# Personal robot on wheeled legs

## Who it is for
- Households, and people who film their own days, want a companion that follows them, films, and carries small things.
- Wheeled home robots stop at the garden path. Walking robots are slow and tiring indoors.

## What it is
- A wheel-legged humanoid robot. Indoors it balances upright on two driven wheels, one on each leg.
- Outdoors it goes down on all fours, with its arms as forelegs. No part is swapped, and the camera looks ahead either way.

## Targets
- Volume: 1,500 a year.
- Size upright: at most 1.1 m high and 450 mm wide with the arms hanging; lens at least 0.85 m up.
- Mass: at most 20 kg, so that one adult can lift it.
- Payload: 3 kg upright, 1.5 kg on each forearm, also in a deep crouch and with an arm held straight out.
- Travel: 2 m/s on the flat; a 12 degree ramp with payload.
- Running time: 2.3 hours at a mean draw of 90 W.
- A person can lead it by the arm.

## Surroundings and safety
- Rooms and dry paths, with dust and grit; no rain.
- No cable outside that can snag.
- ISO 13482. A stop button must cut the drives without the computer's help.

## Must fit
- Our 43 V battery system and charging dock (50.4 V, 2 A).
- Accessories with a 1/4-20 UNC screw; USB-C for service.

## Cost
- Factory cost at most 4,500 dollars.

## Maker
- We assemble and test in house and have a machine shop; suppliers nearby offer casting, forging, sheet metal, extrusion, plastics, rubber, printing, electronics and finishing.

---

## Loads, from floor to shoulder

1. **Weight.** I plan on 16 kg plus 3 kg of payload: 186 N, or 93 N a wheel. At a friction of 0.7 a tyre takes 65 N sideways before it slips.

2. **Worst cases.**
   - Knee: at 145 degrees of fold, hip above axle, the knee stands 231 mm off the line between them. 93 N x 0.231 m = 21.5 N m, about 20 after the weight of shank and wheel.
   - Shoulder roll: 14.7 N x 0.381 m = 5.6 N m from the payload; the arm adds about 2.
   - Elbow: one foreleg carrying half of 157 N, 93 mm off the elbow, asks 7.3 N m.
   - Wheel: 186 N x sin 12° x 0.066 m / 2 = 1.3 N m.

## Getting down on all fours

3. **Chest up, not chest down.** With the torso level and the knee at 95 degrees, the thigh lies 50 degrees off the plumb line from hip to wheel. Chest down, the hip would have to flex 90 + 50 = 140 degrees, but thigh and torso meet near 100. Chest up, it needs only 40 degrees back. Wheels then stand under the hips and forearm tips under the shoulders. The camera flips up to 95 degrees to look ahead, and the display, tilted at 45, stays in view.

4. **Limbs.** Each leg has swivel, pitch, knee and wheel; each arm has pitch, roll and elbow. With the camera's flip that makes fifteen axes.

## One drive, five housings

5. **Planetary modules without brakes.** Worm or high-ratio harmonic gears would resist a person leading the arm. Planetary sets of 9:1 to 45:1 can be driven back. The price is that the robot can't stand with its power off.

6. **Motors sized by shear stress.** Without forced cooling I allow about 16 kPa in the air gap. The 32 x 8 mm rotor has 2πr²L = 12.9 cm³, hence 0.2 N m. Three motors serve all fourteen limb joints:

| Joint | Needs, N m | Motor x ratio x efficiency | Rated / peak, N m |
|---|---|---|---|
| Wheel | 1.3 | 0.2 x 9 x 0.95 | 1.7 / 4.5 |
| Elbow | 7.3 | 0.2 x 45 x 0.9 | 8 / 20 |
| Shoulder roll | 7.6 | the same | 8 / 20 |
| Hip pitch, both arms held forward | 7.6 | 0.45 x 36 x 0.9 | 13 / 33 |
| Hip swivel, hind leg carrying half of 157 N, 86 mm to the side | 6.8 | the same | 13 / 25 |
| Shoulder pitch, foreleg pushing at friction 0.7 | 22, briefly | 0.62 x 35 x 0.9 | 18 / 25 |
| Knee | 20, briefly | the same | 18 / 40 |

   Where a rating is below its product, the driver limits it. Crossed roller bearings carry the outputs. The cost aim decides the electronics: one round driver board fits every module, so we buy 21,000 of one board a year.

## Slim knees and elbows

7. **Knee drive in the thigh.** On the knee's axis the 70 x 54 mm module would swell a thigh that is only 31 mm wide there. I place it 71 mm below the hip and work the knee through a parallelogram. A belt on 48 mm pulleys would pull 40 / 0.024 = 1.7 kN, over 100 N per mm of width in the 16 mm between the thigh's plates, which is too much for a toothed belt. The 7075 rod runs on needle bearings between 24 mm steel cranks.

8. **Where the linkage is strong.** The cranks stand square to the rod at 76 degrees of bend, near mid-range. Rod force is limited to 2.6 kN, so at full fold 2,600 x 0.024 x sin 21° = 22 N m remains. The crank has a bearing on each side of the rod, which share the force as about 1.15 and 1.45 kN.

9. **Elbow drive on its axis.** The upper arm is 30 mm wide at its waist, too slim for a 45 mm module with a crank. The forearm's fork is 52 mm wide there and takes the module whole.

10. **Hip held on both sides.** With a straight leg, scrub makes 65 N x 0.556 m = 36 N m. A 6805 idler bearing 64 mm from the output bearing turns that into a pair of about 570 N, instead of a moment on one. The 93 N under the wheel raises it to about 640 N on the idler and 740 N on the output bearing.

## Frame, skin and supply

11. **Metal frame, plastic skin.** A load-bearing moulded torso would have to take the hip moments through screw bosses. Instead a 10 mm bulkhead, two 6 mm rails and a deck, all 6061, carry legs, shoulders and battery. The spars of shank and arm are 7075, the thigh's plates 6061. They are milled: casting tools for each hand would freeze the shapes of a first series.

12. **Covers.** At 1,500 sets a year, moulded PC-ABS serves the cost aim better than printing. Limb halves have 2 mm walls and 1.2 degrees of draft. Screws from behind clamp a tongue of each half to the frame.

13. **Battery and stop.** Twelve pairs of cells in series give 43 V and 215 Wh: 215 / 90 = 2.4 hours. The left flank's stop button has a contact in the gate line of each of two motor switches in series, and cuts the drives at once. That drops an upright robot; two hardware timers on the power board, which aren't in the model yet, have to give the controller time to lower it until its back rests on the floor. A 6.8 ohm resistor takes braking energy when the battery can't.

14. **Cables inside.** The knee's loom crosses the hip on its pitch axis, so its length hardly changes. The arm's flat loom crosses the shoulder as a rolling loop inside the collar.

## Making
- Milled: bulkhead, rails, deck, spars, plates, brackets, crank, rod.
- Turned: module housings, shafts, flanges, rims; crank and rod pins are also hardened and ground.
- Moulded: limb and torso covers in PC-ABS, module covers in PA6-GF30, the head's back in PC, visor and head window in smoked acrylic, tyres and tip pads in rubber.
- Laser-cut: board plate, battery tray (then bent), neck post, sensor windows, felt wheel seals.
- Bought: motors, reducers, bearings, battery, computer, cameras, display, servo.

## Assembly
1. Build each module from the rear; the stator goes in after the rotor.
2. Build the legs: hip, thigh with its linkage, shank, wheel.
3. Screw the pelvis cover to the bulkhead. Bring the legs up from below and screw them on from above.
4. Add motion board, left rail, battery tray, deck, right rail, computer and display.
5. Fit chest, buttons, visor and head.
6. Fit shoulder hubs, collars and arms; the arm screws go in through the collar.
7. Close the back, insert the battery, shut its door.

For service, the battery leaves through its door, the hub cap pulls off to free the wheel, and a failed module is exchanged whole.

## Check against the brief
The model doesn't have the reserve, the stop button's timers, the metal stops, the inlet's filter or the larger cells named below; all but the cells hold up its release.
- Height and width: met, 1,000 of 1,100 mm and 382 of 450 mm. Lens: met, 976 mm against at least 850.
- Mass: met at the specified 16 kg, with 20 allowed. I estimate the parts at nearer 17 kg, to be weighed; that would still pass, but would take most of the elbow's margin on all fours.
- Payload in a crouch: to be tested. The knee gives 22 N m at full fold against the 20 needed, or 21 at 17 kg, which leaves little to rise with. It also exceeds the 18 N m rating, so the robot can pass through the deepest crouch but not hold it. The controller reads the knee motors' thermistors and brings a loaded robot back up to 80 degrees before they overheat; there, with the hip 227 mm higher, even a 17 kg robot with its payload asks only 98 N x 0.157 m = 15.4 N m.
- Payload on a straight arm: to be tested. By calculation the shoulder roll needs 7.6 of its 8 N m, which leaves almost no margin for a warm motor. The controller reads that motor's thermistor too and lowers the arm before it overheats, as the load would otherwise drop.
- Speed: met, 400 rpm x 0.415 m = 2.8 m/s against 2. Ramp: met, 1.3 of 1.7 N m.
- Running time: to be tested with a new battery, missed with an aged or cold one. The calculated 2.4 hours use the battery's full capacity, so an aged or cold battery will fall short of 2.3. Does the buyer want 2.3 hours from such a pack too? Then it needs larger cells.
- All fours without swapping parts, camera ahead: met by the joints' ranges (hip 40 of 80 degrees, knee 95 of 145, shoulder 116 of 165, elbow 50 of 145, camera 90 of 95); walking is to be tested.
- Leading by the arm: to be tested. The high ratios make the joints feel heavy, so the pull they ask of a hand has to be worked out before release.
- Dust and grit: to be tested. Wheels have felt wipers, but the fan needs an open inlet, and that needs a filter.
- Cables: met, none outside.
- Stop without the computer: met by the circuit, as the button has a contact for each of the two motor switches. ISO 13482: missed. The button's direct cut lets an upright robot fall until the timers are in. So does a lost supply, and so does a frozen motion board, whose watchdog cuts the drives; a reserve for both has to be worked out. Every other stop has to lower the robot past all fours, where the model's normal stop ends, until its back rests on the floor, as its unbraked legs would give way on all fours once the drives are cut. The timers must hold back the button's cut just that long; the time to set them to has to be measured, and the forces on a trapped hand are to be tested.
- Battery, dock, 1/4-20 and USB-C: met. 12 x 4.2 V = 50.4 V, charged at 2 A through the keel's contacts; the bulkhead carries the 1/4-20 thread and the USB-C socket.
- Cost: not costed; the parts list has to be priced against the 4,500 dollars before release. Shared boards, three motors and moulded covers serve it.
- Volume: the processes suit 1,500 a year.

Other trade-offs: I estimate about 6 mm of sideways give in the shank at full scrub, to be measured. Shoulder pitch and the swivel's toe-out have no hard stops just beyond their range; with power off, the looms come taut first. Safety is missed here until metal stops catch both joints earlier, as a torn loom can let a leg give way. Their place has to be worked out: the shoulder's has to fit the 15 degrees its range leaves and keep clear of the loom that rolls round its hub, and the swivel's has to find room where housing and hip bracket stand 0.3 mm apart.

design.py (build123d, millimetres) builds the pieces and their assembly, and ends with product, the parts list, where each made piece names the folder of its shop programs. Its other words: bodies: what moves as one, the first standing still; joins: how the copies of a body hold; joints: a tree, each at 0 in the pose drawn; loops: pins that close a linkage; couples: gears, screws, belts and cables; cables: drawn only; order: each copy with the way it comes from, and how far; show: about six seconds of the product at work; bends: pressed aside as the other moves; yearly: how many are made in a year; spec: the ratings, loads, sizes and flows of such a product; drives: what moves each axis; tools: tool points with their payload; balances: it walks, flies, swims or balances. Part 1 of 5:

FILE: design.py
"""Wheel-legged personal robot with fifteen axes: two legs on driven wheels, two arms that serve as forelegs, a flip camera.

Limb pieces are drawn for the left side. Covers stand in their link's frame: X outward from the robot's middle, Y to the rear,
Z up the link from its joint. Plates lie flat: X to the rear, Y up the link, Z outward from the robot's middle."""
import math
from bisect import bisect
from collections import defaultdict, namedtuple
from functools import cache
from itertools import accumulate

from build123d import *


# ---- Skeleton and pose
WHEEL_R, SHANK_L, THIGH_L, ARM_L = 66, 255, 235, 210
SHANK_LEAN, THIGH_LEAN, ARM_LEAN, FOREARM_LEAN = 22, -27, 4, -35  # about X; negative swings the link forward
HIP_X, ROLL_X, SHOULDER_Y, SHOULDER_Z, HEAD_Y, HEAD_Z = 54, 143, 18, 843, 22, 976
KNEE_Y, KNEE_Z = -SHANK_L * math.sin(math.radians(SHANK_LEAN)), WHEEL_R + SHANK_L * math.cos(math.radians(SHANK_LEAN))
HIP_Y, HIP_Z = KNEE_Y - THIGH_L * math.sin(math.radians(THIGH_LEAN)), KNEE_Z + THIGH_L * math.cos(math.radians(THIGH_LEAN))
KNEE_BEND, ELBOW_BEND = SHANK_LEAN - THIGH_LEAN, ARM_LEAN - FOREARM_LEAN
# On all fours it leans back and stands chest up, with the display in view and the hind knees pointing to the tail: wheels and forearm tips are then
# plumb under hips and shoulders, 398 high, and each hip has 40 degrees left to step. Forward, the thigh's motor bulge meets the chest's lower edge, which ends the hip's range.
STANDING = {"hip_pitch": THIGH_LEAN, "knee": KNEE_BEND, "shoulder_pitch": ARM_LEAN, "elbow": -ELBOW_BEND}
ALL_FOURS = {"hip_pitch": 40, "knee": 95, "shoulder_pitch": 116, "elbow": -50}
KNEE_RANGE, HIP_RANGE, SWIVEL_RANGE = (0, 145), (-100, 80), (-40, 40)  # from the straight, hanging limb
PITCH_RANGE, ROLL_RANGE, ELBOW_RANGE, FLIP_RANGE = (-180, 165), (-10, 90), (-145, 0), (-95, 15)

# ---- Screws and fits
PITCH = {2: 0.4, 2.5: 0.45, 3: 0.5, 4: 0.7, 6.35: 1.27}
CLEAR = {2: 2.4, 2.5: 2.9, 3: 3.4, 4: 4.5}
SUNK_HEAD = 2.24  # ISO 10642, in diameters
LEAD_IN, RING_EDGE, PLAY, GLUE_GAP, SEAM = 0.4, 0.2, 0.04, 0.1, 0.2
DRAFT, SKIN_DRAFT, RIB_DRAFT = 1, 1.2, 0.6
BEARING_FIT, LIGHT_PRESS, PIN_PRESS, PRESS, FIRM_PRESS = 0.005, 0.02, 0.03, 0.04, 0.08  # interference on the diameter
SLIDE = 0.02  # play of a bearing ring or gear that goes in by hand
TAPPING_PILOT = {2.2: 1.7, 2.9: 2.3}

# ---- Joint modules: output face at Z = 0, body below
Motor = namedtuple("Motor", "name stator_d rotor_d stack")
MOTORS = SMALL_MOTOR, MEDIUM_MOTOR, LARGE_MOTOR = Motor("Small", 46, 32, 8), Motor("Medium", 46, 32, 18), Motor("Large", 58, 40, 16)
Output = namedtuple("Output", "name bore outside width head pcd dowel_l screw_l")  # a crossed roller bearing, and the flange in it
OUTPUTS = LIGHT, WIDE, HEAVY = Output("30", 30, 41, 5, 2.5, 23, 10, 12), Output("40", 40, 51, 5, 2.5, 32, 10, 12), Output("30x55", 30, 55, 10, 4, 23, 16, 20)
Module = namedtuple("Module", "name motor out od nose nose_l tail gear_d gear_l ratio sun_d screw mount_pcd rear_holes rod_l")  # tail: diameter and length of a stepped rear end; sun_d: over the teeth
WHEEL = Module("Wheel", SMALL_MOTOR, LIGHT, 56, 46, 11, None, 42, 11, 9, 5.5, 2.5, 51, (), None)
SMALL = Module("Small", SMALL_MOTOR, LIGHT, 56, 46, 14.5, (50, 11), 42, 15, 45, 6.6, 2.5, 51, (), 35)
MEDIUM = Module("Medium", MEDIUM_MOTOR, LIGHT, 56, 46, 23, None, 42, 20, 36, 8, 2.5, 51, (0, 60, 120, 180), 50)
SWIVEL = Module("Swivel", MEDIUM_MOTOR, HEAVY, 60, 60, 20, (50, 15.5), 42, 20, 36, 8, 2.5, 55, range(0, 360, 60), 55)
LARGE = Module("Large", LARGE_MOTOR, WIDE, 70, 57, 11, None, 53, 16, 35, 8, 3, 64, (300, 0, 60), 44)
MODULES = WHEEL, SMALL, MEDIUM, SWIVEL, LARGE
# Reducers have three case-hardened planets in each stage. Teeth of sun and ring, with their module and width, from the motor on:
#   9:1, 13/104 (0.35 x 6).    45:1, 14/91 (0.4 x 3) and 12/60 (0.6 x 7).    36:1, 18/90 (0.4 x 4) and 12/60 (0.6 x 10.5).    35:1, 18/108 (0.4 x 3.5) and 15/60 (0.75 x 7.5).
LIP_Z, END_TURN, SHIELD_T, MOUNT_THREAD_L = 1, 2, 2, 9.5
PILOT_D, PILOT_L, DOWEL_D = 10, 2, 2
CARRIER_PIN_D, CARRIER_PINS, FLANGE_SCREW, FLANGE_SCREWS, CARRIER_THREAD_L = 4, (210, 330), 2.5, (30, 150, 270), 7
GEAR_PIN, GEAR_PIN_BEHIND, GEAR_PIN_BITE = (3, 8), 2.2, 1  # pins behind the nose; the ring gear's keyways slide over them
BEARING_NUT, NUT_HOLES, NUT_Z, NUT_RELIEF = (57, 0.5, 48), (2.5, 52.5), -0.3, 1  # thread, pitch and bore; holes for a pin spanner; its face; the thread's run-out
ROTOR_BEARING, ROTOR_SEAT_D, SUN_SHANK_D, SUN_BORE, ROD_D = "688", 10, 5, 2.6, 2
ROTOR_RIM, ROTOR_WEB, TERMINAL_RING = 4.5, 2, (35, 1)  # magnets with their back iron; wall of web and hub; bore and thickness of the ring that carries the stator's pins
SHIELD_LIP, WAVE_SPRING, WAVE_FITTED = 1.5, (13, 15.8, 0.15, 1), 0.7  # the spring's bore, outside, strip and free height
# The rotor's ring has as many poles as the motor, and its field dies out before it reaches the axis, where the output's magnet is read
ROTOR_MAGNET, OUTPUT_MAGNET, MAGNET_PROUD, MAGNET_RECESS = (22, 1), (4, 2), 0.5, 0.8
POST_H, POST_D, POST_PCD, POSTS = 2.5, 5, 36, (0, 180)
DRIVER_D, DRIVER_T, COVER_D, COVER_H, COVER_WALL, COVER_NOTCH = 42, 1, 45.5, 7.5, 1.2, 17
PIN_PCD, PHASE_PINS, SENSE_PINS, PHASE_PIN, SENSE_PIN = 38, (35, 145, 215), (320, 330), (1.5, 2), (0.6, 1)  # the stator's pins plug into the driver board: pin and its socket
BEARINGS = {"688": (8, 16, 5, 10.6), "6805": (25, 37, 7, 28.8), "6901": (12, 24, 6, 15.8), "6902": (15, 28, 7, 19.2)}  # bore, outside, width, over the inner ring
STACK_Z, BACK_BEARING_Z = SHIELD_T + 0.5 + END_TURN, SHIELD_LIP + WAVE_FITTED  # from the housing's rear face


def journal_d(size, tight=True):
    return BEARINGS[size][0] + (BEARING_FIT if tight else -SLIDE)


def seat_d(size, tight=True):
    return BEARINGS[size][1] + (-BEARING_FIT if tight else SLIDE)


def flange_l(out):
    return out.head + out.width


def gear_end(m):
    return flange_l(m.out) + m.gear_l


def motor_l(motor):
    """From the housing's rear face to the reducer."""
    return STACK_Z + motor.stack + END_TURN + 0.5


def rear(m):
    """From the output face to the housing's rear face."""
    return gear_end(m) + motor_l(m.motor)


def rear_seat(m):
    """From the output face to the face that has the rear threads."""
    return rear(m) - (m.tail[1] if m.tail else 0)


# ---- Skin. Limb rows: z, x0, x1, y0, y1, edge radius, how much shallower the limb is in front and behind, inboard of its waist, the x of that waist, and the bevel of its edges
Skin = namedtuple("Skin", "rows low high parting run crown")  # low, high: radius and edge radius of the round ends; run: the length of the slope from the waist
LIMB_WALL, TORSO_WALL, EDGING_H, EDGING_W = 2, 2.5, 1.5, 4.5  # a raised edging runs round the forks of knee and elbow
UPPER_ARM = Skin(((-243, 151, 181, -34, 32, 6, 0, 0, 162, 0), (-196, 151, 181, -33, 31, 6, 0, 0, 162, 0), (-170, 151, 181, -30, 29, 6, 0, 0, 162, 1), (-130, 150, 179, -31, 29, 6, 2, 1, 162, 1),
                  (-95, 149, 178, -32, 30, 6, 4, 3, 162, 1), (-72, 146, 177, -33, 32, 6, 8, 7, 161, 1), (-55, 141, 177, -34, 33, 6, 13, 12, 159, 1), (-44, 134, 177, -35, 34.5, 6, 19, 19, 156, 1),
                  (-38, 124, 177, -35.5, 35.2, 6, 26, 26, 153, 1), (-34, 108, 177, -35.8, 35.6, 6, 28, 28, 150, 1), (-28, 108, 177, -36.3, 36.2, 6, 17, 17, 145, 1), (-19, 108, 177, -37, 37, 6, 7, 7, 138, 1),
                  (-9, 108, 177, -37.5, 37.5, 7, 0, 0, 134, 1), (36.5, 108, 177, -37.5, 37.5, 12, 0, 0, 134, 1)), (33, 5), (36.5, 14), 163, 50, 0.3)
FOREARM = Skin(((-229, 149, 183, -21.5, 24.5, 7, 0, 0, 162, 0), (-190, 147, 185, -21, 27, 7, 0, 0, 162, 0), (-150, 145, 188, -20, 33, 6, 0, 0, 162, 0), (-110, 143, 190, -19, 37, 6, 0, 0, 162, 0),
                (-65, 141, 191, -23, 39, 5, 0, 0, 162, 0), (-25, 138.5, 191, -29, 35, 4, 0, 0, 162, 0), (30, 138.5, 191, -30, 30, 4, 0, 0, 162, 0)),
               (23, 9), (30, 4), 166, 8, 0.5)
THIGH = Skin(((-274, 79, 110, -42, 29, 5, 0, 0, 89, 0), (-215, 79, 110, -40, 27, 5, 0, 0, 89, 0), (-192, 79, 110, -38, 24, 5, 0, 0, 89, 0), (-175, 79, 110, -37, 19, 6, 0, 0, 89, 0),
              (-159, 78, 112, -37, 34, 6, 0, 0, 88, 0), (-141, 76, 113, -38, 47, 6, 2, 3, 86, 0), (-127, 72, 114, -38.5, 54, 6, 9, 15, 83, 0), (-117, 60, 115, -39, 56.5, 6, 22, 34, 80, 0),
              (-112, 38, 115, -39, 57.5, 6, 26, 41, 80, 0), (-108, 15, 115, -39, 58, 6, 19, 36, 80, 0), (-100, 15, 115, -39, 58, 5, 8, 26, 80, 0), (-89, 15, 115, -39.5, 57, 5, 1, 17, 80, 0),
              (-70, 15, 115, -39.5, 54, 6, 0, 9, 80, 0), (-45, 15, 115, -38.5, 47, 6, 0, 1, 80, 0), (-20, 15, 114, -37.5, 39, 6, 0, 0, 80, 0), (33.5, 15, 113, -35.5, 35.5, 7, 0, 0, 80, 0)), (38, 6), (33.5, 6), 90, 30, 0.3)
SHANK = Skin(((-246, 70, 116, -20, 20, 12, 0, 0, 92, 2), (-235, 63, 117, -24, 24, 14, 7, 7, 88, 1), (-226, 64, 118, -24, 22, 14, 6, 6, 88, 1), (-217, 72, 118, -23, 19, 14, 2, 2, 90, 2), (-202, 77, 118, -23, 17, 14, 0, 0, 92, 2),
              (-175, 77, 118, -25, 18, 14, 0, 0, 92, 2), (-115, 74, 120, -30, 24, 15, 0, 0, 92, 3), (-60, 69, 121, -33, 27, 12, 0, 0, 92, 1), (-22, 68, 121, -31, 27, 5, 0, 0, 92, 0), (27.5, 68, 121, -27.5, 26.5, 4, 0, 0, 92, 0)),
             None, (27.5, 4), 94.5, 30, 1)
DRUM_R, DRUM_X, DRUM_EDGE, KNEE_LIP_T = 31, (59, 120), 4, 4  # the drum goes round the wheel's module
KNEE_LIP = Skin(((-44, 86, 103, -31, -10, 6, 0, 0, 92, 1), (-41, 77, 112, -36, -10, 9, 0, 0, 92, 1), (-35, 74, 115, -37, -10, 9, 0, 0, 92, 1), (-29, 74, 115, -35, -10, 8, 0, 0, 92, 1),
                 (-24, 75, 114, -30, -10, 7, 0, 0, 92, 1)), None, None, 94.5, 8, 1)
# The head's rows lie across the others: X to the rear, Y to the robot's right
HEAD_SKIN = Skin(((940, 8, 77, -37, 37, 11, 0, 0, 38, 0), (947, 10, 77, -37, 37, 11, 0, 0, 38, 0), (952, 12, 77, -37, 37, 12, 0, 0, 38, 0), (957, 2, 76, -38, 38, 14, 0, 0, 38, 1), (964, -2, 75, -39, 39, 16, 0, 0, 38, 1),
                  (974, -3, 71, -39, 39, 16, 0, 0, 38, 1), (985, 0, 64, -37, 37, 15, 0, 0, 38, 1), (993, 9, 57, -31, 31, 12, 0, 0, 38, 1), (996.5, 20, 51, -23, 23, 8, 0, 0, 38, 1),
                  (997.5, 31, 46, -14, 14, 4, 0, 0, 38, 0)), None, None, 40, 8, 1)
# Torso rows: z, half width, front, back, how much narrower the chest is, front and back corner radii
TORSO = ((549, 80, -16, 40, 10, 14, 14, 5), (550, 85, -30, 48, 14, 18, 20, 9), (561, 87, -50, 54, 20, 22, 26, 14), (579, 88, -61, 61, 23, 22, 29, 14), (606, 89, -66, 78, 12, 20, 22, 11),
         (650, 90, -73, 92, 5, 18, 26, 9), (720, 91, -81, 100, 6, 17, 25, 11), (790, 92, -84, 105, 7, 17, 22, 12), (836, 89, -80, 103, 8, 20, 22, 14), (866, 82, -72, 96, 11, 22, 22, 16),
         (894, 71, -56, 86, 8, 24, 17, 16), (922, 56, -33, 78, 5, 22, 22, 14), (940, 44, -8, 77.3, 3, 18, 18, 10), (946, 37, 8, 77, 3, 12, 12, 6))
SCOOP_FLOOR = ((640, 92, -74, 60, 5, 18, 22, 9), (680, 92, -77, 60, 6, 17, 22, 10), (718, 92, -80, 60, 6, 18, 22, 12), (747, 90, -69, 60, 6, 20, 22, 14), (768, 86, -46, 60, 6, 22, 22, 14),
               (778, 80, -22, 60, 6, 20, 20, 10), (779, 70, 0, 50, 4, 12, 12, 6))
PELVIS = ((549, 60, 28, 46, 2, 6, 6, 1), (549.1, 72, -8, 47, 8, 12, 12, 6), (549.3, 79, -46, 49, 15, 18, 18, 12), (550.5, 85, -56, 53, 19, 22, 24, 14), (558, 87.5, -58, 57, 20, 22, 27, 14),
          (568, 87.5, -59, 59, 22, 22, 29, 14), (582, 88, -61, 63, 22, 22, 28, 14), (606, 89, -66, 77, 12, 20, 22, 11))

# ---- Torso covers; lines are (y, z) seen from the side
PELVIS_LINE = ((-110, 567), (-60, 568.8), (-51, 569), (-48, 574), (-44, 590), (-28, 597), (40, 598.5), (130, 601))
VISOR_LINE = ((-110, 830), (-76, 851), (-52, 877), (-22, 902), (8, 919), (38, 924.5), (130, 927))
FLANK_SEAM = ((36, 540), (38, 596), (53, 781), (42, 792), (56, 880), (58, 897), (28, 925), (28, 960))
COLLAR_R, COLLAR_MOUTH_R, COLLAR_X, COLLAR_HOLE_R, COLLAR_RING_H = 48, 39.5, (68, 117), 53, 1
LEDGE_W, LEDGE_T = 4, 1.8  # the visor lies on a ledge of the chest, and each bezel has one behind the chest's wall
SCOOP_HALF, SCOOP_TOP, SCOOP_R, SCOOP_BACK, INSERT_T = (61.5, 49), 789, 23, -26, 1.2
HATCH, HATCH_Z, HATCH_FLOOR, HATCH_MAGNET_X = (80, 32, 6), 610, -58, 31
CHIN_WINDOW, CHIN_Z, CHIN_Y = (30, 11), 579, -62
BEZEL, BEZEL_AT, BEZEL_X, FLANK_WINDOW, WINDOW_T = (62, 84, 9), (-11, 667), 94, (26, 67), 2
BUTTON, BUTTON_AT = (32, 50), (-10, 741)
GUIDE_PIN, GUIDE_Z, GUIDE_X = (3, 24), 20.5, 66  # two pins in the rail guide each button
DOOR, DOOR_Z, REAR_GRIP, DOOR_SCREWS_Z, BACK_SCREWS_Z = (134, 170, 10), 717, 3, (646, 786), (620, 815)
DOOR_WELL_D, DOOR_SLOT = 5.8, 1  # the door's holes and wells are slots, for the moulding's scatter
KEEL, KEEL_Z, KEEL_TOP, CONTACT_Y, CONTACT = (16, 36), 534, 557, (-8, 8), (8, 2, 3, 9)  # charging contacts: head and shank
PELVIS_POSTS, WELL_D, LEG_HOLE_D = ((-13, -30), (13, -30), (-17, 37), (17, 37)), 6.2, 60.8
HEAD_RIM_Z, LENS_D = 946.1, 9
NECK_POST, NECK_TOP, NECK_SCREW_X, NECK_PEG, HEAD_SCREW_Z = (36, 4), 958, 14, 16, 954

# ---- Torso frame and units
SWIVEL_Z = 50  # the swivel's output face above the hip axis
BULKHEAD_Z, BULKHEAD_T, BULKHEAD_Y = HIP_Z + SWIVEL_Z + rear_seat(SWIVEL), 10, (-46, 64)
RAIL_X, RAIL_T, RAIL_TOP, RAIL_SCREWS_Y = 57, 6, 887, (-40, -28, 49, 58)
DECK_T, DECK_Y, DECK_SCREWS_Y = 7, (-6, 52), (2, 34)
PITCH_X = RAIL_X + LARGE.nose_l
PLATE_T, PLATE_HALF, PLATE_Z, PLATE_SCREWS_Z, CHEST_SCREW_X, CHEST_SCREWS_Z = 3, 74, (619, 726), (636, 700), 69, (626, 714)
TRAY_T, TRAY_Y, TRAY_Z, TRAY_SHELF, TRAY_EAR, TRAY_SCREWS = 2, 20, (636, 796), 54, 20, ((7, 660), (7, 776))
BATTERY, BATTERY_PAD_T, SOCKET_Z = (112, 57, 155), 1, 652
POWER_BOARD, POWER_HOLES, POWER_Z = (104, 92), (94, 40), 734
LEG_PLUGS_X, ARM_PLUGS_X, PLUG_INSET, PEG_AHEAD = (15.5, 30, 44.5), (15.5, 30), 9, 4.32  # Micro-Fit 3.0 sockets: knee, hip pitch, swivel; shoulder pitch, roll
SIDE_PLUG_X, SWITCH_PLUG_Y, BRAKE_PLUG_AT = 46, 34, (37, -12)  # upright sockets
FUSE_INSET, FUSE_WINDOW = 17, 14  # the limbs' fuses lie in holders on the board's back, behind windows in the tray
ARM_PLUG, ARM_PLUG_AT, HEAD_PLUG, HEAD_PLUG_AT = (12, 24, 10), (38, 56), (24, 16, 8), (0, 42)  # in-line plugs on the tray's lid, reached from the open back
PLUG_EAR_R, PLUG_EAR_T, PLUG_SCREW = 3, 4, 2  # their holders are screwed down by two ears
RESISTOR, RESISTOR_AT, RESISTOR_HOLES = (27, 14, 14), (0, 51), (18.3, 19.8)  # the brake resistor, housing RH25
MOTION_BOARD, MOTION_HOLES, MOTION_Y = (54, 38), (46, 30), -16
COMPUTER, COMPUTER_HOLES, COMPUTER_Z, SINK, FAN = (90, 62), (82, 54), 682, (56, 44, 14), (40, 10, 32)
BOARD_T, SPACER_H = 1.6, 6
DISPLAY, DISPLAY_AT, DISPLAY_TILT = (62, 44, 4), (-22, 906), 45

# ---- Leg
HIP_OUT_X, HIP_RING_T, HIP_WEB, HIP_BLOCK_Z, HIP_BLOCK_HALF, HIP_COVER_SCREW_Z = 91, 7.5, 13.5, 31, 21, 44.5
HIP_CHEEK = (30.4, 18.5, -6)  # outer radius, half width beside the screw heads, inboard end
HIP_BALL_R, HIP_BALL_X, HIP_COVER_X, HIP_NECK_R, HIP_NECK_TOP, HIP_WALL = 35.6, 58, (40.5, 81.5), 27.2, 49.2, 1.2
IDLER_BEARING, IDLER_CAP_R, IDLER_CAP_X, IDLER_X, IDLER_WAY = "6805", 29, 26, (17.6, 25.5), (10, 27)  # the loom's way: width, floor
FORK_X, FORK_Z, FORK_R, THIGH_FRONT, THIGH_STEP_X = (25, 89), -34, 10, 39.5, (79.7, 109.3)
KNEE_MODULE_Z, CRANK_R, CRANK_T, CRANK_PIN_D, CRANK_SQUARE, NEEDLE = -71, 24, 6.3, 7, 76, (8, 12, 8)  # needle bearing HN0808
CHEEK_R, CHEEK_X, CHEEK_BEARING, CRANK_POST_D, CRANK_POST_R, CRANK_POST_SUNK = 31, (100.7, 104.5), "6902", 10, 23.5, 1
KNEE_GAP, INNER_PLATE_X, OUTER_PLATE_X, KNEE_BEARINGS = (86, 102), 81, (107, 110, 112), ("6901", "6902")
THIGH_POSTS, THIGH_FIXINGS = ((-26.5, -40.5), (28, -41), (28, -112), (9, -162), (9, -205)), ((96, 36, -44), (96, 36, -107))
THIGH_DOWELS, THIGH_DOWEL = ((29.5, -102), (9, -196)), (3, 10)
ROD_X, LEVER_X, HEX_AF, KNEE_FLANGE, KNEE_PCD = 92.5, (86.3, 92.3), 13, (34, 110.3, 114.5), 25
SHANK_X, SHANK_GAP, SPAR_X, KNEE_CAP, KNEE_CAP_AT, KNEE_LIP_Z = (68, 121), (78.5, 110.5), 118.5, (20, 2.5), (0, -3), -38
SHANK_FIXINGS, WHEEL_X = ((100.5, 4, -142), (100.5, 1, -196)), 120
THIGH_TABS, SHANK_TABS = ((-44, -100, -150, -240), (-135, -190)), ((-125, -165, -205), (-168,))  # heights on the front and the rear seam
WHEEL_SEAL = (46, 54, 6)  # felt wiper, squeezed to 5 between rim and drum
TYRE_X, RIM_R, RIM_WALL, RIM_HUB, TREADS, HUB_CAP = (125, 155), 51, 2.5, (23, 9), 36, (61, 45, 164)

# ---- Arm
HUB_R, HUB_T, HUB_END, TANG_SCREWS, COLLAR_PCD = 31, 7, 97, ((82.5, -6), (82.5, 6), (92, -6), (92, 6)), 53
ROLL_Y, ROLL_PLATE_T, ROLL_BRACKET_T, ROLL_TURN, MOUTH_X = 20, 5, 7.5, 60, 117.6
BRACKET_SCREWS, ARM_FIXINGS = ((166, -45), (166, -56), (166, -67)), ((168, 15, -92), (168, 15, -160))
ROLL_SLOT, FLAP_T = (159, -2, 18), 1  # its end, front and rear; the roll plate and the cable swing through it
ELBOW_X, ELBOW_RING_T, ELBOW_GAP, ELBOW_LIP_Z = 185, 8, (149.8, 181.5), -131
ARM_TABS, FOREARM_TABS = ((-10, -55, -95, -135, -172), (-125,)), ((-141,), (-60, -95, -170))
FOREARM_X, FOREARM_FIXINGS, TIP_Z, TIP_R, PAD, RECESS_TILT, LINER_T = FOREARM.parting, ((172, 22, -128),), -206, 23, (25, 4.5), 25, 1.2
HOOK_POCKET, HOOK_Z, HOOK_FLOOR, HOOK_FLARE = (22, 36, 10), -171, 3, (4, -23, -16.5)  # the flare: how much wider, from where to where


# ---- Sketches and holes
def polar(r, angle, centre=(0, 0)):
    return centre[0] + r * math.cos(math.radians(angle)), centre[1] + r * math.sin(math.radians(angle))


def circle_of(pcd, angles=range(0, 360, 60), centre=(0, 0), turn=0):
    return [polar(pcd / 2, a + turn, centre) for a in angles]


def grid(width, height, centre=(0, 0)):
    return [(centre[0] + i * width / 2, centre[1] + j * height / 2) for i in (-1, 1) for j in (-1, 1)]


def belt(*wheels):
    """The face inside a belt laid anticlockwise round wheels (x, y, r); it passes outside a wheel of negative radius."""
    spans = []
    for (x0, y0, r0), (x1, y1, r1) in zip(wheels, wheels[1:] + wheels[:1]):
        out = math.degrees(math.atan2(y1 - y0, x1 - x0) - math.acos((r0 - r1) / math.hypot(x1 - x0, y1 - y0)))
        spans.append((polar(r0, out, (x0, y0)), polar(r1, out, (x1, y1)), out))
    edges = []
    for (x, y, r), (_, arrive, a), (leave, on, b) in zip(wheels, spans[-1:] + spans, spans):
        sweep = (b - a) % 360 if r > 0 else -((a - b) % 360)
        if r and 1e-4 < abs(sweep) < 359:
            edges.append(Edge.make_three_point_arc(arrive, polar(r, a + sweep / 2, (x, y)), leave))
        edges.append(Edge.make_line(leave, on))
    return Face(Wire(edges))


def disc(r, centre=(0, 0)):
    return Face(Wire([Edge.make_circle(r, Plane((*centre, 0)))]))


def diamond(d):
    """A locating pin's section, relieved along X, where its fellow stands; two lands of the full diameter are left."""
    return (disc(d / 2) & Face(Wire.make_polygon([(0.35 * d, 0), (0, 0.8 * d), (-0.35 * d, 0), (0, -0.8 * d)]))).faces()[0]


def rounded(width, height, r, centre=(0, 0)):
    """A rectangle with round corners; a slot if they meet."""
    corners = [(centre[0] + i * (width / 2 - r), centre[1] + j * (height / 2 - r), r) for i, j in ((1, -1), (1, 1), (-1, 1), (-1, -1))]
    return belt(*dict.fromkeys(corners))


def patch(x0, x1, y0, y1, r=0):
    return rounded(x1 - x0, y1 - y0, r, ((x0 + x1) / 2, (y0 + y1) / 2))


def polygon(*points):
    return Face(Wire.make_polygon(points))


def prism(face, z0, z1, plane=Plane.XY):
    return Solid.extrude(plane.offset(z0) * face, plane.z_dir * (z1 - z0))


def drafted(face, wide, narrow, plane=Plane.XY, angle=DRAFT):
    """A prism with a mould's draft between two heights; the face is its narrow end."""
    length = abs(narrow - wide)
    solid = Solid.extrude_taper(Face(face.outer_wire().offset_2d(length * math.tan(math.radians(angle)))), (0, 0, length), angle)
    return plane.offset(wide) * (solid if narrow > wide else solid.mirror(Plane.XY))


def rib(corners, root, tip, plane=Plane.YZ):
    """A moulded rib; the corners run anticlockwise round its tip."""
    edges = [(Vector(b) - Vector(a)).normalized().cross(Vector(0, 0, 1)) for a, b in zip(corners[-1:] + corners, corners)]
    grow = abs(tip - root) * math.tan(math.radians(RIB_DRAFT))
    foot = [Vector(p) + (m + n) * (grow / (1 + m.dot(n))) for p, m, n in zip(corners, edges, edges[1:] + edges[:1])]
    base, top = [plane.from_local_coords((p.X, p.Y, root)) for p in foot], [plane.from_local_coords((*p, tip)) for p in corners]
    sides = [polygon(*quad) for quad in zip(base, base[1:] + base[:1], top[1:] + top[:1], top)]
    return Solid(Shell([polygon(*base), polygon(*top), *sides])).fix()


def box_of(x0, x1, y0, y1):
    return [(x0, y0), (x1, y0), (x1, y1), (x0, y1)]


def slab(face, z0, z1, plane=Plane.XY, mode=Mode.ADD):
    """Extrudes a sketch from z0 to z1 above the plane."""
    extrude(plane.offset(z0) * face, z1 - z0, dir=plane.z_dir, mode=mode)


def pocket(face, z0, z1, plane=Plane.XY):
    slab(face, z0, z1, plane, Mode.SUBTRACT)


SIDE = Plane.YZ  # sketch (y, z), height x
REAR = Plane(origin=(0, 0, 0), x_dir=(-1, 0, 0), z_dir=(0, 1, 0))  # sketch (-x, z), height y


def chamfered(points):
    """A lathe profile of (r, z); a third number chamfers that corner."""
    out = []
    for before, (r, z, *c), after in zip(points[-1:] + points, points, points[1:] + points[:1]):
        toward = lambda p: tuple(u + (v - u) * c[0] / math.dist((r, z), p[:2]) for u, v in zip((r, z), p))
        out += [toward(before), toward(after)] if c else [(r, z)]
    return out


def section(points):
    return Plane.XZ * polygon(*chamfered(points))


Bore = namedtuple("Bore", "kind d at along depth")


def bores(kind, d, spots, z0, z1):
    """Holes along Z from z0 to z1. tap: blind thread; thread: tapped through; clear, sunk: for a screw of d; drill, ream; spot: flat-bottomed; seat: bored, with a lead-in."""
    return [Bore(kind, d, (*spot, z0), (0, 0, math.copysign(1, z1 - z0)), abs(z1 - z0)) for spot in spots]


def tap_drill_depth(hole):
    return hole.depth + 2 * PITCH[hole.d]


def drill(holes):
    def tool(hole):
        r, depth = (CLEAR[hole.d] if hole.kind in ("clear", "sunk") else hole.d) / 2, hole.depth
        mouth = {"sunk": SUNK_HEAD * hole.d / 2, "seat": r + LEAD_IN}.get(hole.kind)
        wall = [(mouth, 0), (r, mouth - r), (r, depth)] if mouth else [(r, 0), (r, depth)]
        if hole.kind == "tap":
            core, depth = r - PITCH[hole.d] / 2, tap_drill_depth(hole)
            wall += [(core, hole.depth), (core, depth)]
        return Plane(hole.at, z_dir=hole.along) * Solid.revolve(section([(0, 0), *wall, (0, depth)]), 360, Axis.Z)

    add([tool(hole) for hole in holes], mode=Mode.SUBTRACT)


def output_holes(m, centre, z0, z1, turn=0, kind="sunk"):
    """What a link needs on a module's output flange, from its far face z0 to the flange at z1."""
    return [*bores(kind, 4, circle_of(m.out.pcd, centre=centre, turn=turn), z0, z1), *bores("ream", PILOT_D, [centre], z0, z1), *bores("spot", DOWEL_D + 0.1, circle_of(m.out.pcd, [90], centre, turn), z1, z1 + math.copysign(4, z0 - z1))]


def mount_holes(m, centre, z0, z1, turn=0):
    """What a link needs round a module's nose, from the screw heads at z0 to the module's shoulder at z1."""
    return [*bores("clear", m.screw, circle_of(m.mount_pcd, centre=centre, turn=turn), z0, z1), *bores("seat", m.nose, [centre], z1, z0)]


def fixing_holes(fixings):
    """Threads in a plate's rear edge for its covers."""
    return [Bore("tap", 3, (y, z, x), (-1, 0, 0), 7) for x, y, z in fixings]


def handed(make):
    """hand=-1 gives the mirrored piece for the right side."""
    left = cache(make)
    return lambda hand=1: left() if hand > 0 else mirror(left(), Plane.YZ)


# ---- Lofted skins
def limb_ring(row, skin, way, past, share, lean):
    """Control points round one half of a limb, anticlockwise from one end of its parting to the other. share: what a round end leaves of draft and crown; lean: the draft of the ends."""
    z, x0, x1, y0, y1, r, front, back, waist, bevel = row
    depth, slope = abs((x1 if way > 0 else x0) - skin.parting), math.tan(math.radians(SKIN_DRAFT))
    flat = depth - min(1.7 * r, 0.75 * depth)
    start = min(skin.parting - waist, 0.7 * flat) if way < 0 else 0.3 * flat
    end = min(start + skin.run, start + 0.7 * (flat - start))
    along = [(d, min(max(d - start, 0) / min(skin.run, depth - start), 1)) for d in (-past, 0.5 * start, start, (start + end) / 2, end, flat, depth)]
    fall = lambda d, inboard: (slope * d + skin.crown * (max(d, 0) / depth) ** 2) * share + inboard * (way < 0)
    fore, aft = [(d, y0 + fall(d, front * w)) for d, w in along], [(d, y1 - fall(d, back * w)) for d, w in along]
    a, b = fore[-1][1], aft[-1][1]
    f = min(1.7 * r / share / (b - a), 0.36)
    fore[-1], aft[-1] = (depth - bevel, a + 0.4 * bevel * share), (depth - bevel, b - 0.4 * bevel * share)
    return [(skin.parting + way * d, y, z + lean * slope * d) for d, y in (*fore, *[(depth, a + (b - a) * t) for t in (f, 0.5, 1 - f)], *aft[::-1])][::way]


def trunk_ring(z, half, y0, y1, nose, r_front, r_back, crown):
    """Control points round the torso at height z."""
    w, y = half - nose, (y0 + y1) / 2
    side = [(0, y0), (max(w - 1.5 * r_front, w * 0.3), y0 + crown * 0.15), (w, y0 + crown), (half - nose * 0.3, min(y0 + crown + 1.5 * r_front, y - 4)), (half - 0.7, y),
            (half + 1.4, min(max(y1 - 1.5 * r_back, y + 4), 60)), (half - 3, y1 - max(r_back - 18, 4)), (max(half - 1.5 * r_back, half * 0.3), y1), (0, y1)]
    ring = [(x, y, z) for x, y in side] + [(-x, y, z) for x, y in side[-2:0:-1]]
    return ring[12:] + ring[:12]


def barrel(row, radius, edge):
    """Rows that close a limb round an axis along X; a negative radius closes its top."""
    z, x0, x1, y0, y1, r, front, back, waist, bevel = row
    y, rows = (y0 + y1) / 2, []
    for angle in (6, 16, 27, 39, 52, 66, 81):
        f, u = math.sin(math.radians(angle)), abs(radius) * (1 - math.cos(math.radians(angle)))
        e = edge - math.sqrt(edge ** 2 - max(edge - u, 0) ** 2)
        rows.append(((z + math.copysign(u, radius), x0 + e, x1 - e, y + (y0 - y) * f, y + (y1 - y) * f, max(r - e / 2, 3), front * f, back * f, waist, bevel * f), f))
    return rows


def mix(rings, weights):
    return [[sum(v * w for v, w in zip(values, weights)) for values in zip(*points)] for points in zip(*rings)]


def extended(net):
    return [mix(net[:2], (2, -1)), *net, mix(net[-2:], (-1, 2))]


def evenly(net, step):
    """Rings at even steps along the smooth surface that a net of control rings spans."""
    net = extended(net)

    def at(s):
        k = min(int(s), len(net) - 4)
        t = s - k
        return mix(net[k:k + 4], ((1 - t) ** 3 / 6, t ** 3 / 2 - t * t + 2 / 3, (1 + 3 * t * (1 + t - t * t)) / 6, t ** 3 / 6))

    fine = [at(k / 4) for k in range(4 * (len(net) - 3) + 1)]
    run = [0, *accumulate(sum(map(math.dist, a, b)) / len(a) for a, b in zip(fine, fine[1:]))]
    last = max(round(run[-1] / step), 8)
    spots = [(min(bisect(run, s), len(run) - 1) - 1, s) for s in (run[-1] * i / last for i in range(last + 1))]
    return [at((k + (s - run[k]) / (run[k + 1] - run[k])) / 4) for k, s in spots]


def rise(rings, k):
    return mix((rings[min(k + 1, len(rings) - 1)], rings[max(k - 1, 0)]), (1, -1))


def lofted(net, wall, step):
    """The smooth solid that a net of closed rings spans, or the room that a wall leaves inside it."""
    rings, around = evenly(net, step), lambda ring, weights: mix((ring[-1:] + ring[:-1], ring, ring[1:] + ring[:1]), weights)
    if wall:
        on, inner = [around(ring, (1 / 6, 2 / 3, 1 / 6)) for ring in rings], []
        for k, ring in enumerate(rings):
            out = [tuple(Vector(a).cross(Vector(b)).normalized()) for a, b in zip(around(ring, (-1, 0, 1)), rise(on, k))]
            inner.append(mix((ring, around(out, (-1 / 6, 4 / 3, -1 / 6))), (1, -wall)))
        low, high = rings[0][0][2] + wall, rings[-1][0][2] - wall
        rings = [[(x, y, low) for x, y, _ in inner[0]], *inner[1:-1], [(x, y, high) for x, y, _ in inner[-1]]]

    def halves(ring):
        on, ahead, behind, h = around(ring, (1 / 6, 2 / 3, 1 / 6)), around(ring, (0, 2 / 3, 1 / 3)), around(ring, (1 / 3, 2 / 3, 0)), len(ring) // 2
        return [Edge.make_bspline([tuple(p) for p in (on[a], ahead[a], *ring[a + 1:a + h], behind[b], on[b])], [0, 0, 0, *range(h + 1), h, h, h], 3) for a, b in ((0, h), (h, 0))]

    return Solid.make_loft([Wire(halves(ring)) for ring in rings])


@cache
def limb(skin, way, wall=0):
    """The half of a limb outboard (way 1) or inboard (-1) of its parting, with its draft, or the room that a wall leaves in it. Both reach a little past the parting."""
    low = barrel(skin.rows[0], *skin.low) if skin.low else [(skin.rows[0], 1)]
    high = barrel(skin.rows[-1], -skin.high[0], skin.high[1])[::-1] if skin.high else [(skin.rows[-1], 1)]
    rows, (z0, *_), (z1, *_) = [*low, *((row, 1) for row in skin.rows[1:-1]), *high], skin.rows[0], skin.rows[-1]
    both = evenly([[p for side in (way, -way) for p in limb_ring(row, skin, side, 1 + wall / 2, share, (z0 + z1 - 2 * row[0]) / (z1 - z0))] for row, share in rows], min(5, (z1 - z0) / 22))
    rings, slope = [ring[:len(ring) // 2] for ring in both], way * math.tan(math.radians(SKIN_DRAFT))

    def inset(k):
        """Each side of the ring moves in by the wall, and so keeps its draft."""
        ring, up = [Vector(p) for p in rings[k]], [Vector(v) for v in rise(rings, k)]
        out = [(b - a).cross(u + v).normalized() for a, b, u, v in zip(ring, ring[1:], up, up[1:])]
        return [tuple(p - (m + n) * (wall / (1 + m.dot(n)))) for p, m, n in zip(ring, out[:1] + out, out + out[-1:])]

    if wall:
        end = lambda k, lean: [(x, y, rings[k][0][2] + lean * (wall + slope * (x - rings[k][0][0]))) for x, y, _ in inset(k)]
        rings = [end(0, 1), *map(inset, range(1, len(rings) - 1)), end(len(rings) - 1, -1)]

    def outline(ring):
        n, (first, last) = len(ring) - 1, mix(((ring[0], ring[-1]), (ring[1], ring[-2])), (2 / 3, 1 / 3))
        curve = Edge.make_bspline([tuple(p) for p in (ring[0], first, *ring[1:-1], last, ring[-1])], [0, 0, 0, *range(n + 1), n, n, n], 3)
        return Wire([curve, Edge.make_line(curve @ 1, curve @ 0)])

    return Solid.make_loft([outline(ring) for ring in rings])


@cache
def trunk(rows, wall=0):
    return lofted([trunk_ring(*row) for row in rows], wall, 9)


# ---- Standard parts; a bearing is its two rings
@cache
def make_screw(standard, d, length):
    head_d, head_h = {"ISO4762": (1.5 * d + 1 - 0.2 * (d < 3) - 0.05 * (d == 2.5), d), "ISO7380": (1.9 * d, 0.55 * d), "ISO10642": (SUNK_HEAD * d, 0), "TAPPING": (1.9 * d, 0.83 * d)}[standard]
    head = {"ISO4762": [(head_d / 2, 0), (head_d / 2, head_h, d / 10)], "ISO10642": [(head_d / 2, 0)]}.get(standard, [(head_d / 2, 0), (head_d / 2, head_h / 4), (head_d / 4, head_h)])
    under = (d - head_d) / 2 if standard == "ISO10642" else 0
    with BuildPart() as screw:
        revolve(section([(0, -length), (d / 2, -length, d / 10), (d / 2, under), *head, (0, head_h)]), Axis.Z)
        pocket(polygon(*circle_of(0.7 * d)), head_h - 0.4 * d, head_h)
    return screw.part


@cache
def make_ring(bore, outside, width, edge=0):
    """Bearing rings, pins, magnets, seals and spacers, standing on Z = 0."""
    with BuildPart() as ring:
        with BuildSketch():
            Circle(outside / 2)
            if bore:
                Circle(bore / 2, mode=Mode.SUBTRACT)
        extrude(amount=width)
        if edge:
            chamfer(ring.edges().filter_by(GeomType.CIRCLE), edge)
    return ring.part


def make_inner_ring(size):
    bore, _, width, shoulder = BEARINGS[size]
    return make_ring(bore, shoulder, width, RING_EDGE)


def make_outer_ring(size):
    _, outside, width, shoulder = BEARINGS[size]
    return make_ring(shoulder + 0.4, outside, width, RING_EDGE)


@cache
def make_clinch_nut():
    with BuildPart() as nut:
        revolve(section([(1.5, -0.9), (2.1, -0.9), (2.1, 0), (3.15, 0), (3.15, 1.5), (1.5, 1.5)]), Axis.Z)
    return nut.part


# ---- Joint module
def housing_profile(m):
    """The swivel's bearing goes in from the front, under a nut; the others' from the rear, against a lip."""
    out, end, bore, step = m.out, -rear(m), m.motor.stator_d / 2, -gear_end(m) - END_TURN - 0.5
    gear, seat, nose = (m.gear_d + SLIDE) / 2, (out.outside + SLIDE) / 2, m.nose / 2 - PLAY / 2
    if out is HEAVY:
        core, relief = (BEARING_NUT[0] - BEARING_NUT[1]) / 2, BEARING_NUT[0] / 2 + 0.1
        front = [(seat, -flange_l(out)), (seat, -out.head, 0.2), (relief, -out.head), (relief, NUT_RELIEF - out.head), (core, NUT_RELIEF - out.head), (core, NUT_Z), (m.od / 2, NUT_Z, 0.3)]
    else:
        lip = out.outside / 2 - 2
        front = [(seat, -flange_l(out), 0.2), (seat, -out.head), (lip, -out.head), (lip, -LIP_Z), (nose, -LIP_Z, LEAD_IN), (nose, -m.nose_l), (m.od / 2, -m.nose_l, 0.3)]
    tail = [((m.tail[0] - PLAY) / 2, -rear_seat(m)), ((m.tail[0] - PLAY) / 2, end, LEAD_IN)] if m.tail else []
    return [*front, (m.od / 2, -rear_seat(m), LEAD_IN), *tail, (bore + 0.5, end, 0.3), (bore + 0.5, end + SHIELD_T), (bore, end + SHIELD_T), (bore, step), (gear, step, 0.3), (gear, -flange_l(out))]


def gear_pin_z(m):
    return -m.nose_l - GEAR_PIN_BEHIND


def housing_holes(m):
    pins = [Bore("ream", GEAR_PIN[0], (0, way * m.od / 2, gear_pin_z(m)), (0, -way, 0), (m.od - m.gear_d + 0.5) / 2) for way in (1, -1)]
    return [*pins, *bores("tap", m.screw, circle_of(m.mount_pcd) * (m.nose < m.od), -m.nose_l, -m.nose_l - MOUNT_THREAD_L),
            *bores("tap", m.screw, circle_of(m.mount_pcd, m.rear_holes), -rear_seat(m), MOUNT_THREAD_L - rear_seat(m))]


@cache
def make_housing(m):
    with BuildPart() as housing:
        revolve(section(housing_profile(m)), Axis.Z)
        drill(housing_holes(m))
        if m.out is HEAVY:
            pocket(disc(BEARING_NUT[0] / 2), -m.out.head, 0)
    return housing.part


def bearing_nut_profile():
    d, _, bore = BEARING_NUT
    return [(bore / 2, NUT_Z), (d / 2, NUT_Z), (d / 2, -HEAVY.head, LEAD_IN), (bore / 2, -HEAVY.head)]


def bearing_nut_holes():
    return bores("drill", NUT_HOLES[0], circle_of(NUT_HOLES[1], (0, 180)), NUT_Z, -HEAVY.head)


@cache
def make_bearing_nut():
    with BuildPart() as nut:
        revolve(section(bearing_nut_profile()), Axis.Z)
        drill(bearing_nut_holes())
    return nut.part


def flange_profile(out):
    r, head, end = (out.bore - SLIDE) / 2, out.bore / 2 + 2, -flange_l(out)
    return [(0, PILOT_L), (PILOT_D / 2 - PLAY / 2, PILOT_L, LEAD_IN), (PILOT_D / 2 - PLAY / 2, 0), (head, 0, 0.3), (head, -out.head), (r, -out.head), (r, end, LEAD_IN), (0, end)]


def rod_z(m):
    """The floor of the hole that the encoder rod stops on."""
    return m.rod_l - rear(m) - MAGNET_PROUD


def flange_holes(m):
    pcd, end = m.out.pcd, -flange_l(m.out)
    return [*bores("thread", 4, circle_of(pcd), 0, end), *bores("ream", DOWEL_D, circle_of(pcd, [90]), 0, end), *bores("ream", CARRIER_PIN_D, circle_of(pcd, CARRIER_PINS), 0, end),
            *bores("sunk", FLANGE_SCREW, circle_of(pcd, FLANGE_SCREWS), 0, end), *bores("spot", ROD_D, [(0, 0)], end, rod_z(m))]

@cache
def make_flange(m):
    with BuildPart() as flange:
        revolve(section(flange_profile(m.out)), Axis.Z)
        drill(flange_holes(m))
    return flange.part


def make_crossed_roller(out, outer):
    middle = min((out.bore + out.outside) / 2, out.bore + 7)
    return make_ring(*((middle + 0.5, out.outside) if outer else (out.bore, middle - 0.5)), out.width, RING_EDGE)


@cache
def make_ring_gear(m):
    """The reducer's fixed part; its rear wall holds the rotor's front bearing."""
    front, end, seat, r = -flange_l(m.out), -gear_end(m), seat_d(ROTOR_BEARING, False) / 2, m.gear_d / 2
    top, low = end + 0.5, end + 0.5 - BEARINGS[ROTOR_BEARING][2]
    with BuildPart() as gear:
        revolve(section([(r - 2, front), (r, front, 0.3), (r, end), (seat + 2, end), (seat + 2, low), (seat, low), (seat, top), (seat - 1.5, top), (seat - 1.5, top + 1), (r - 2, top + 1)]), Axis.Z)
        with BuildSketch(Plane.XY.offset(end)):
            with PolarLocations(r, 2, 90):
                Rectangle(2 * GEAR_PIN_BITE, GEAR_PIN[0] + PLAY)
        extrude(amount=m.gear_l, mode=Mode.SUBTRACT)
    return gear.part


@cache
def make_carrier(m):
    r, front, low, face = m.gear_d / 2 - 2.5, -flange_l(m.out), 2 - gear_end(m), m.out.bore / 2 + 2
    with BuildPart() as carrier:
        revolve(section([(1.5, front), (face, front), (face, front - 0.5), (r, front - 0.5), (r, low), (4.5, low), (4.5, front - 2), (1.5, front - 2)]), Axis.Z)
        d, (first, second) = CARRIER_PIN_D + LIGHT_PRESS, circle_of(m.out.pcd, CARRIER_PINS)
        for pin in (disc(d / 2, first), Pos(*second) * diamond(d)):
            slab(pin, front, front + 6)
        drill(bores("thread", FLANGE_SCREW, circle_of(m.out.pcd, FLANGE_SCREWS), front, front - CARRIER_THREAD_L))
    return carrier.part


@cache
def make_sun(m):
    """Hollow where the encoder rod passes through it."""
    front, top, shank = -flange_l(m.out) - 2.5, 0.5 - gear_end(m), (SUN_SHANK_D + LIGHT_PRESS) / 2
    r, bore = m.sun_d / 2, SUN_BORE / 2 if m.rod_l else 0
    with BuildPart() as sun:
        revolve(section([(bore, front), (r, front), (r, top), (shank, top), (shank, top - 9, 0.3), (bore, top - 9)]), Axis.Z)
    return sun.part


# Motor, rotor shaft and end shield stand on the housing's rear face, Z = 0
def stator_pins(angles):
    """As the motor has them; the driver board faces the other way."""
    return [(-x, y) for x, y in circle_of(PIN_PCD, angles)]


@cache
def make_stator(motor):
    r, bore, low, top = (motor.stator_d - PLAY) / 2, motor.rotor_d / 2 + 0.5, STACK_Z, STACK_Z + motor.stack
    coil, foot, (ring_d, ring_t) = bore + 0.3, low - END_TURN, TERMINAL_RING
    with BuildPart() as stator:
        revolve(section([(bore, top), (coil, top), (coil, top + END_TURN, 0.8), (r - 3, top + END_TURN, 0.8), (r - 3, top), (r, top, 0.3), (r, low), (r - 2, low),
                         (r - 2, foot, 0.8), (coil, foot, 0.2), (coil, low), (bore, low)]), Axis.Z)
        slab(disc(r - 3) - disc(ring_d / 2), foot, foot + ring_t)
        for (d, _), angles in ((PHASE_PIN, PHASE_PINS), (SENSE_PIN, SENSE_PINS)):
            with BuildSketch(Plane.XY.offset(foot)):
                with Locations(*stator_pins(angles)):
                    Circle(d / 2)
            extrude(amount=-foot - POST_H - DRIVER_T - 0.5)
    return stator.part


def front_bearing_z(motor):
    return motor_l(motor) + 0.5 - BEARINGS[ROTOR_BEARING][2]


@cache
def make_rotor(motor):
    low, top, r, bore = STACK_Z, STACK_Z + motor.stack, motor.rotor_d / 2, (ROTOR_SEAT_D + PLAY) / 2
    hub, recess, boss = front_bearing_z(motor) - 0.5, r - ROTOR_RIM, bore + ROTOR_WEB
    with BuildPart() as rotor:
        revolve(section([(bore, hub), (recess, hub), (recess, top), (r, top), (r, low), (recess, low), (recess, hub - ROTOR_WEB), (boss, hub - ROTOR_WEB), (boss, low + 3), (bore, low + 3)]), Axis.Z)
    return rotor.part


def rotor_shaft_profile(motor):
    """The rotor stops on its collar."""
    (_, _, width, collar), r, front = BEARINGS[ROTOR_BEARING], journal_d(ROTOR_BEARING) / 2, front_bearing_z(motor)
    return [(SUN_SHANK_D / 2, front + width), (r, front + width, 0.3), (r, front), (collar / 2, front), (collar / 2, front - 0.5), (ROTOR_SEAT_D / 2, front - 0.5),
            (ROTOR_SEAT_D / 2, BACK_BEARING_Z + width, 0.3), (r, BACK_BEARING_Z + width), (r, 0, 0.3), (SUN_SHANK_D / 2, 0)]


@cache
def make_rotor_shaft(motor):
    with BuildPart() as shaft:
        revolve(section(rotor_shaft_profile(motor)), Axis.Z)
    return shaft.part


@cache
def make_rotor_magnet():
    """Its hub stops on the rear bearing's inner ring."""
    (d, thick), bore, hub = ROTOR_MAGNET, (BEARINGS[ROTOR_BEARING][0] + PLAY) / 2, ROTOR_SEAT_D / 2
    with BuildPart() as magnet:
        revolve(section([(bore, BACK_BEARING_Z), (hub, BACK_BEARING_Z), (hub, thick - MAGNET_PROUD), (d / 2, thick - MAGNET_PROUD), (d / 2, -MAGNET_PROUD), (bore, -MAGNET_PROUD)]), Axis.Z)
    return magnet.part


@cache
def make_wave_spring():
    """Three waves at their free height, about Z = 0."""
    bore, outside, strip, free = WAVE_SPRING
    crest = lambda d: Edge.make_spline([(*polar(d / 2, a), (free - strip) / 2 * math.cos(math.radians(3 * a)) - strip / 2) for a in range(0, 360, 15)], periodic=True)
    with BuildPart() as spring:
        add(Solid.extrude(Face.make_surface_from_curves(crest(bore), crest(outside)), (0, 0, strip)))
    return spring.part


def shield_profile(motor):
    """The rim behind it is milled down to two posts for the driver board."""
    r, seat, top = motor.stator_d / 2 + 0.5 + FIRM_PRESS / 2, seat_d(ROTOR_BEARING, False) / 2, BACK_BEARING_Z + BEARINGS[ROTOR_BEARING][2] - 0.2
    rim, step, thick = (POST_PCD + POST_D) / 2 + 0.5, ROTOR_MAGNET[0] / 2 + 2, STACK_Z - 1
    return [(seat, top, 0.3), (seat + 2, top), (seat + 2, thick), (step, thick), (step, SHIELD_T), (r, SHIELD_T, LEAD_IN), (r, 0), (rim, 0), (rim, -POST_H), (seat - 1.75, -POST_H),
            (seat - 1.75, SHIELD_LIP), (seat, SHIELD_LIP)]


def shield_holes():
    return [*bores("thread", 2, circle_of(POST_PCD, POSTS), -POST_H, SHIELD_T), *bores("drill", 4.2, stator_pins(PHASE_PINS), 0, SHIELD_T), *bores("drill", 2.5, stator_pins(SENSE_PINS), 0, SHIELD_T)]


@cache
def make_end_shield(motor):
    with BuildPart() as shield:
        revolve(section(shield_profile(motor)), Axis.Z)
        with BuildSketch():
            Circle(motor.stator_d / 2)
            with Locations(*circle_of(POST_PCD, POSTS)):
                Circle(POST_D / 2, mode=Mode.SUBTRACT)
        extrude(amount=-POST_H, mode=Mode.SUBTRACT)
        pocket(disc(ROTOR_MAGNET[0] / 2 + 0.4), 0, MAGNET_RECESS)
        drill(shield_holes())
    return shield.part


@cache
def make_driver_board(sockets=True):
    with BuildPart() as board:
        with BuildSketch():
            Circle(DRIVER_D / 2)
            with Locations(*circle_of(POST_PCD, POSTS)):
                Circle(1.1, mode=Mode.SUBTRACT)
            for (_, hole), angles in ((PHASE_PIN, PHASE_PINS), (SENSE_PIN, SENSE_PINS)) * sockets:
                with Locations(*circle_of(PIN_PCD, angles)):
                    Circle(hole / 2, mode=Mode.SUBTRACT)
        extrude(amount=DRIVER_T)
    return board.part


COVER_SEAT = POST_H + DRIVER_T + COVER_WALL  # under the screw heads


def cover_notch():
    return polygon((-COVER_NOTCH / 2 - 0.4, 0), (COVER_NOTCH / 2 + 0.4, 0), (COVER_NOTCH / 2, COVER_H - COVER_WALL), (-COVER_NOTCH / 2, COVER_H - COVER_WALL))


@cache
def make_module_cover():
    """A cup that stands on the end shield at Z = 0; its two wells clamp the driver board."""
    r, draft = COVER_D / 2, math.tan(math.radians(1)) * COVER_H
    with BuildPart() as cover:
        revolve(section([(r, 0), (r - draft, COVER_H, 0.8), (0, COVER_H), (0, COVER_H - COVER_WALL), (r - draft - COVER_WALL, COVER_H - COVER_WALL, 0.3), (r - COVER_WALL, 0)]), Axis.Z)
        for spot in circle_of(POST_PCD, POSTS):
            with Locations((*spot, POST_H + DRIVER_T)):
                Cone(3.6, 3.7, COVER_H - POST_H - DRIVER_T - 0.8, align=(Align.CENTER, Align.CENTER, Align.MIN))
            with Locations((*spot, COVER_SEAT)):
                Cone(2.3, 2.4, COVER_H - COVER_SEAT, align=(Align.CENTER, Align.CENTER, Align.MIN), mode=Mode.SUBTRACT)
        drill(bores("clear", 2, circle_of(POST_PCD, POSTS), COVER_SEAT, POST_H))
        pocket(cover_notch(), -r, r, REAR)
    return cover.part


@cache
def make_spacer(d):
    """Male-female hexagon spacer."""
    with BuildPart() as spacer:
        with BuildSketch():
            RegularPolygon(d * 0.9, 6, major_radius=False)
        extrude(amount=SPACER_H)
        slab(disc(d / 2), -d, 0)
        pocket(disc(d / 2), 0.8, SPACER_H)
    return spacer.part


# ---- Covers of the limbs: two moulded halves, screwed from behind through a tongue of each into the frame; tabs on the outer one keep the seams flush
TONGUE_T, TONGUE_W, TONGUE_PAST, FIXING_GRIP, FIXING_SCREW, KEY_HOLE_D = 2, 10, 4.5, 4, 10, 6.4
RIB_T, TAB_W, TAB_L = 1.3, 6, 3


def side_of(skin, way):
    """All that lies outboard or inboard of the parting."""
    return prism(patch(*sorted((skin.parting, skin.parting + way * 120)), -90, 90), skin.rows[0][0] - 60, skin.rows[-1][0] + 60)


def side_wall(skin, way):
    return max(row[2] for row in skin.rows) + 1 if way > 0 else min(row[1] for row in skin.rows) - 1


@cache
def tab_faces(skin, heights):
    """The face of each tab, a little inside the inner half's wall: y, z, and the way to the wall."""
    found = []
    for way, z in [(way, z) for way, seam in zip((-1, 1), heights) for z in seam]:
        rays = [Axis((skin.parting - TAB_L, 0, z + dz), (0, 1, 0)) for dz in (-TAB_W / 2, TAB_W / 2)]
        wall = min(max(way * point.Y for point, _ in limb(skin, -1, LIMB_WALL).find_intersection_points(ray)) for ray in rays)
        found.append((way * round(wall - 0.15, 1), z, way))
    return found


def cover_ribs(skin, way, fixings, tabs):
    """What stands on a half's side wall: each tongue with a gusset to the rear wall, and the roots of the tabs."""
    ribs, root = [], side_wall(skin, way)
    for x, y, z in fixings:
        y, tip = (y + TONGUE_T, x + TONGUE_PAST) if way > 0 else (y, skin.parting)
        half, stem, back = TONGUE_W / 2, RIB_T / 2, y + TONGUE_T
        ribs.append(rib([(y, z - half), (back, z - half), (back, z - stem), (70, z - stem), (70, z + stem), (back, z + stem), (back, z + half), (y, z + half)], root, tip))
    return ribs + [rib(box_of(*sorted((y - side * RIB_T, side * 70)), z - TAB_W / 2, z + TAB_W / 2), root, skin.parting) for y, z, side in tab_faces(skin, tabs) if way > 0]


def key_holes(fixings):
    return [Bore("spot", KEY_HOLE_D, (x, y + FIXING_GRIP, z), (0, 1, 0), 60) for x, y, z in fixings]


def seam(skin, way, fixings, tabs):
    """Trims the half that is being built at its parting, and adds the tongues' ends and the tabs."""
    add(side_of(skin, way), mode=Mode.INTERSECT)
    for x, y, z in fixings:
        front = y + TONGUE_T * (way > 0)
        slab(patch(front, front + TONGUE_T, z - TONGUE_W / 2, z + TONGUE_W / 2), x - TONGUE_PAST if way > 0 else skin.parting, x + TONGUE_PAST, SIDE)
        drill([Bore("clear", 3, (x, y, z), (0, 1, 0), FIXING_GRIP)])
    if way > 0:
        drill(key_holes(fixings))
        for y, z, side in tab_faces(skin, tabs):
            slab(polygon(*[(skin.parting - x, y - side * inward) for x, inward in ((0, 0), (TAB_L - 1, 0), (TAB_L, 0.3), (TAB_L, RIB_T), (0, RIB_T))]), z - TAB_W / 2, z + TAB_W / 2)


def edging(skin, way, gap, lip, radius, back):
    """The raised band round a fork: it runs over both cheeks and closes in a lip below them."""
    (x0, x1), foot = (gap[0] - EDGING_W, gap[1] + EDGING_W), lip + radius
    outline = belt((-x0 - radius, foot + 0.3, radius), (-x0, 70, 0), (-x1, 70, 0), (radius - x1, foot + 0.3, radius), (-skin.parting, lip, 0))
    return limb(skin, way, -EDGING_H) & prism(outline, -60, back, REAR)


# ---- Hip
HIP_RING_X = HIP_OUT_X - MEDIUM.nose_l - HIP_X


def hip_bracket_holes():
    """The bracket stands in the hip's frame, on the swivel's axis."""
    return [*output_holes(SWIVEL, (0, 0), HIP_BLOCK_Z, SWIVEL_Z, 90, "clear"),
            *[Bore("clear", MEDIUM.screw, (HIP_RING_X + HIP_RING_T, *spot), (-1, 0, 0), HIP_RING_T) for spot in circle_of(MEDIUM.mount_pcd)], Bore("seat", MEDIUM.nose, (HIP_RING_X, 0, 0), (1, 0, 0), HIP_RING_T),
            *[Bore("tap", 3, (0, way * HIP_BLOCK_HALF, HIP_COVER_SCREW_Z), (0, -way, 0), 5) for way in (1, -1)]]


@cache
def make_hip_bracket():
    """A block under the swivel and a ring round the module's nose; two curved cheeks beside the module brace the ring against a side load on the wheel."""
    ring, face, r, side, (cheek, inner, back) = HIP_RING_X, HIP_RING_X + HIP_RING_T, MEDIUM.od / 2, HIP_BLOCK_HALF, HIP_CHEEK
    tower = lambda radius, half, z: belt((0, 0, radius), (half + 6.5, z, -6.5), (half, SWIVEL_Z, 0), (-half, SWIVEL_Z, 0), (-half - 6.5, z, -6.5))
    with BuildPart() as bracket:
        slab(tower(cheek, side, HIP_BLOCK_Z - 5), back, ring, SIDE)
        pocket(disc(r + 0.3) + patch(-inner, inner, 0, HIP_BLOCK_Z, 3.2) + patch(-40, 40, -40, -10), back, ring, SIDE)
        slab(tower(cheek, HIP_WEB, HIP_BLOCK_Z + 2), ring, face - 3.5, SIDE)
        slab(tower(r, HIP_WEB, HIP_BLOCK_Z - 2), face - 3.5, face, SIDE)
        slab(patch(-HIP_WEB, HIP_WEB, HIP_BLOCK_Z, SWIVEL_Z), -SWIVEL.out.bore / 2 - 1.5, back, SIDE)
        drill(hip_bracket_holes())
    return bracket.part


def hip_bulb(wall=0):
    ball = Plane((HIP_BALL_X - HIP_X, 0, 0), x_dir=(0, 1, 0), z_dir=(1, 0, 0)) * Solid.make_sphere(HIP_BALL_R - wall)
    return ball + Solid.make_cylinder(HIP_NECK_R - wall, HIP_NECK_TOP + 5).rotate(Axis.Z, 90)
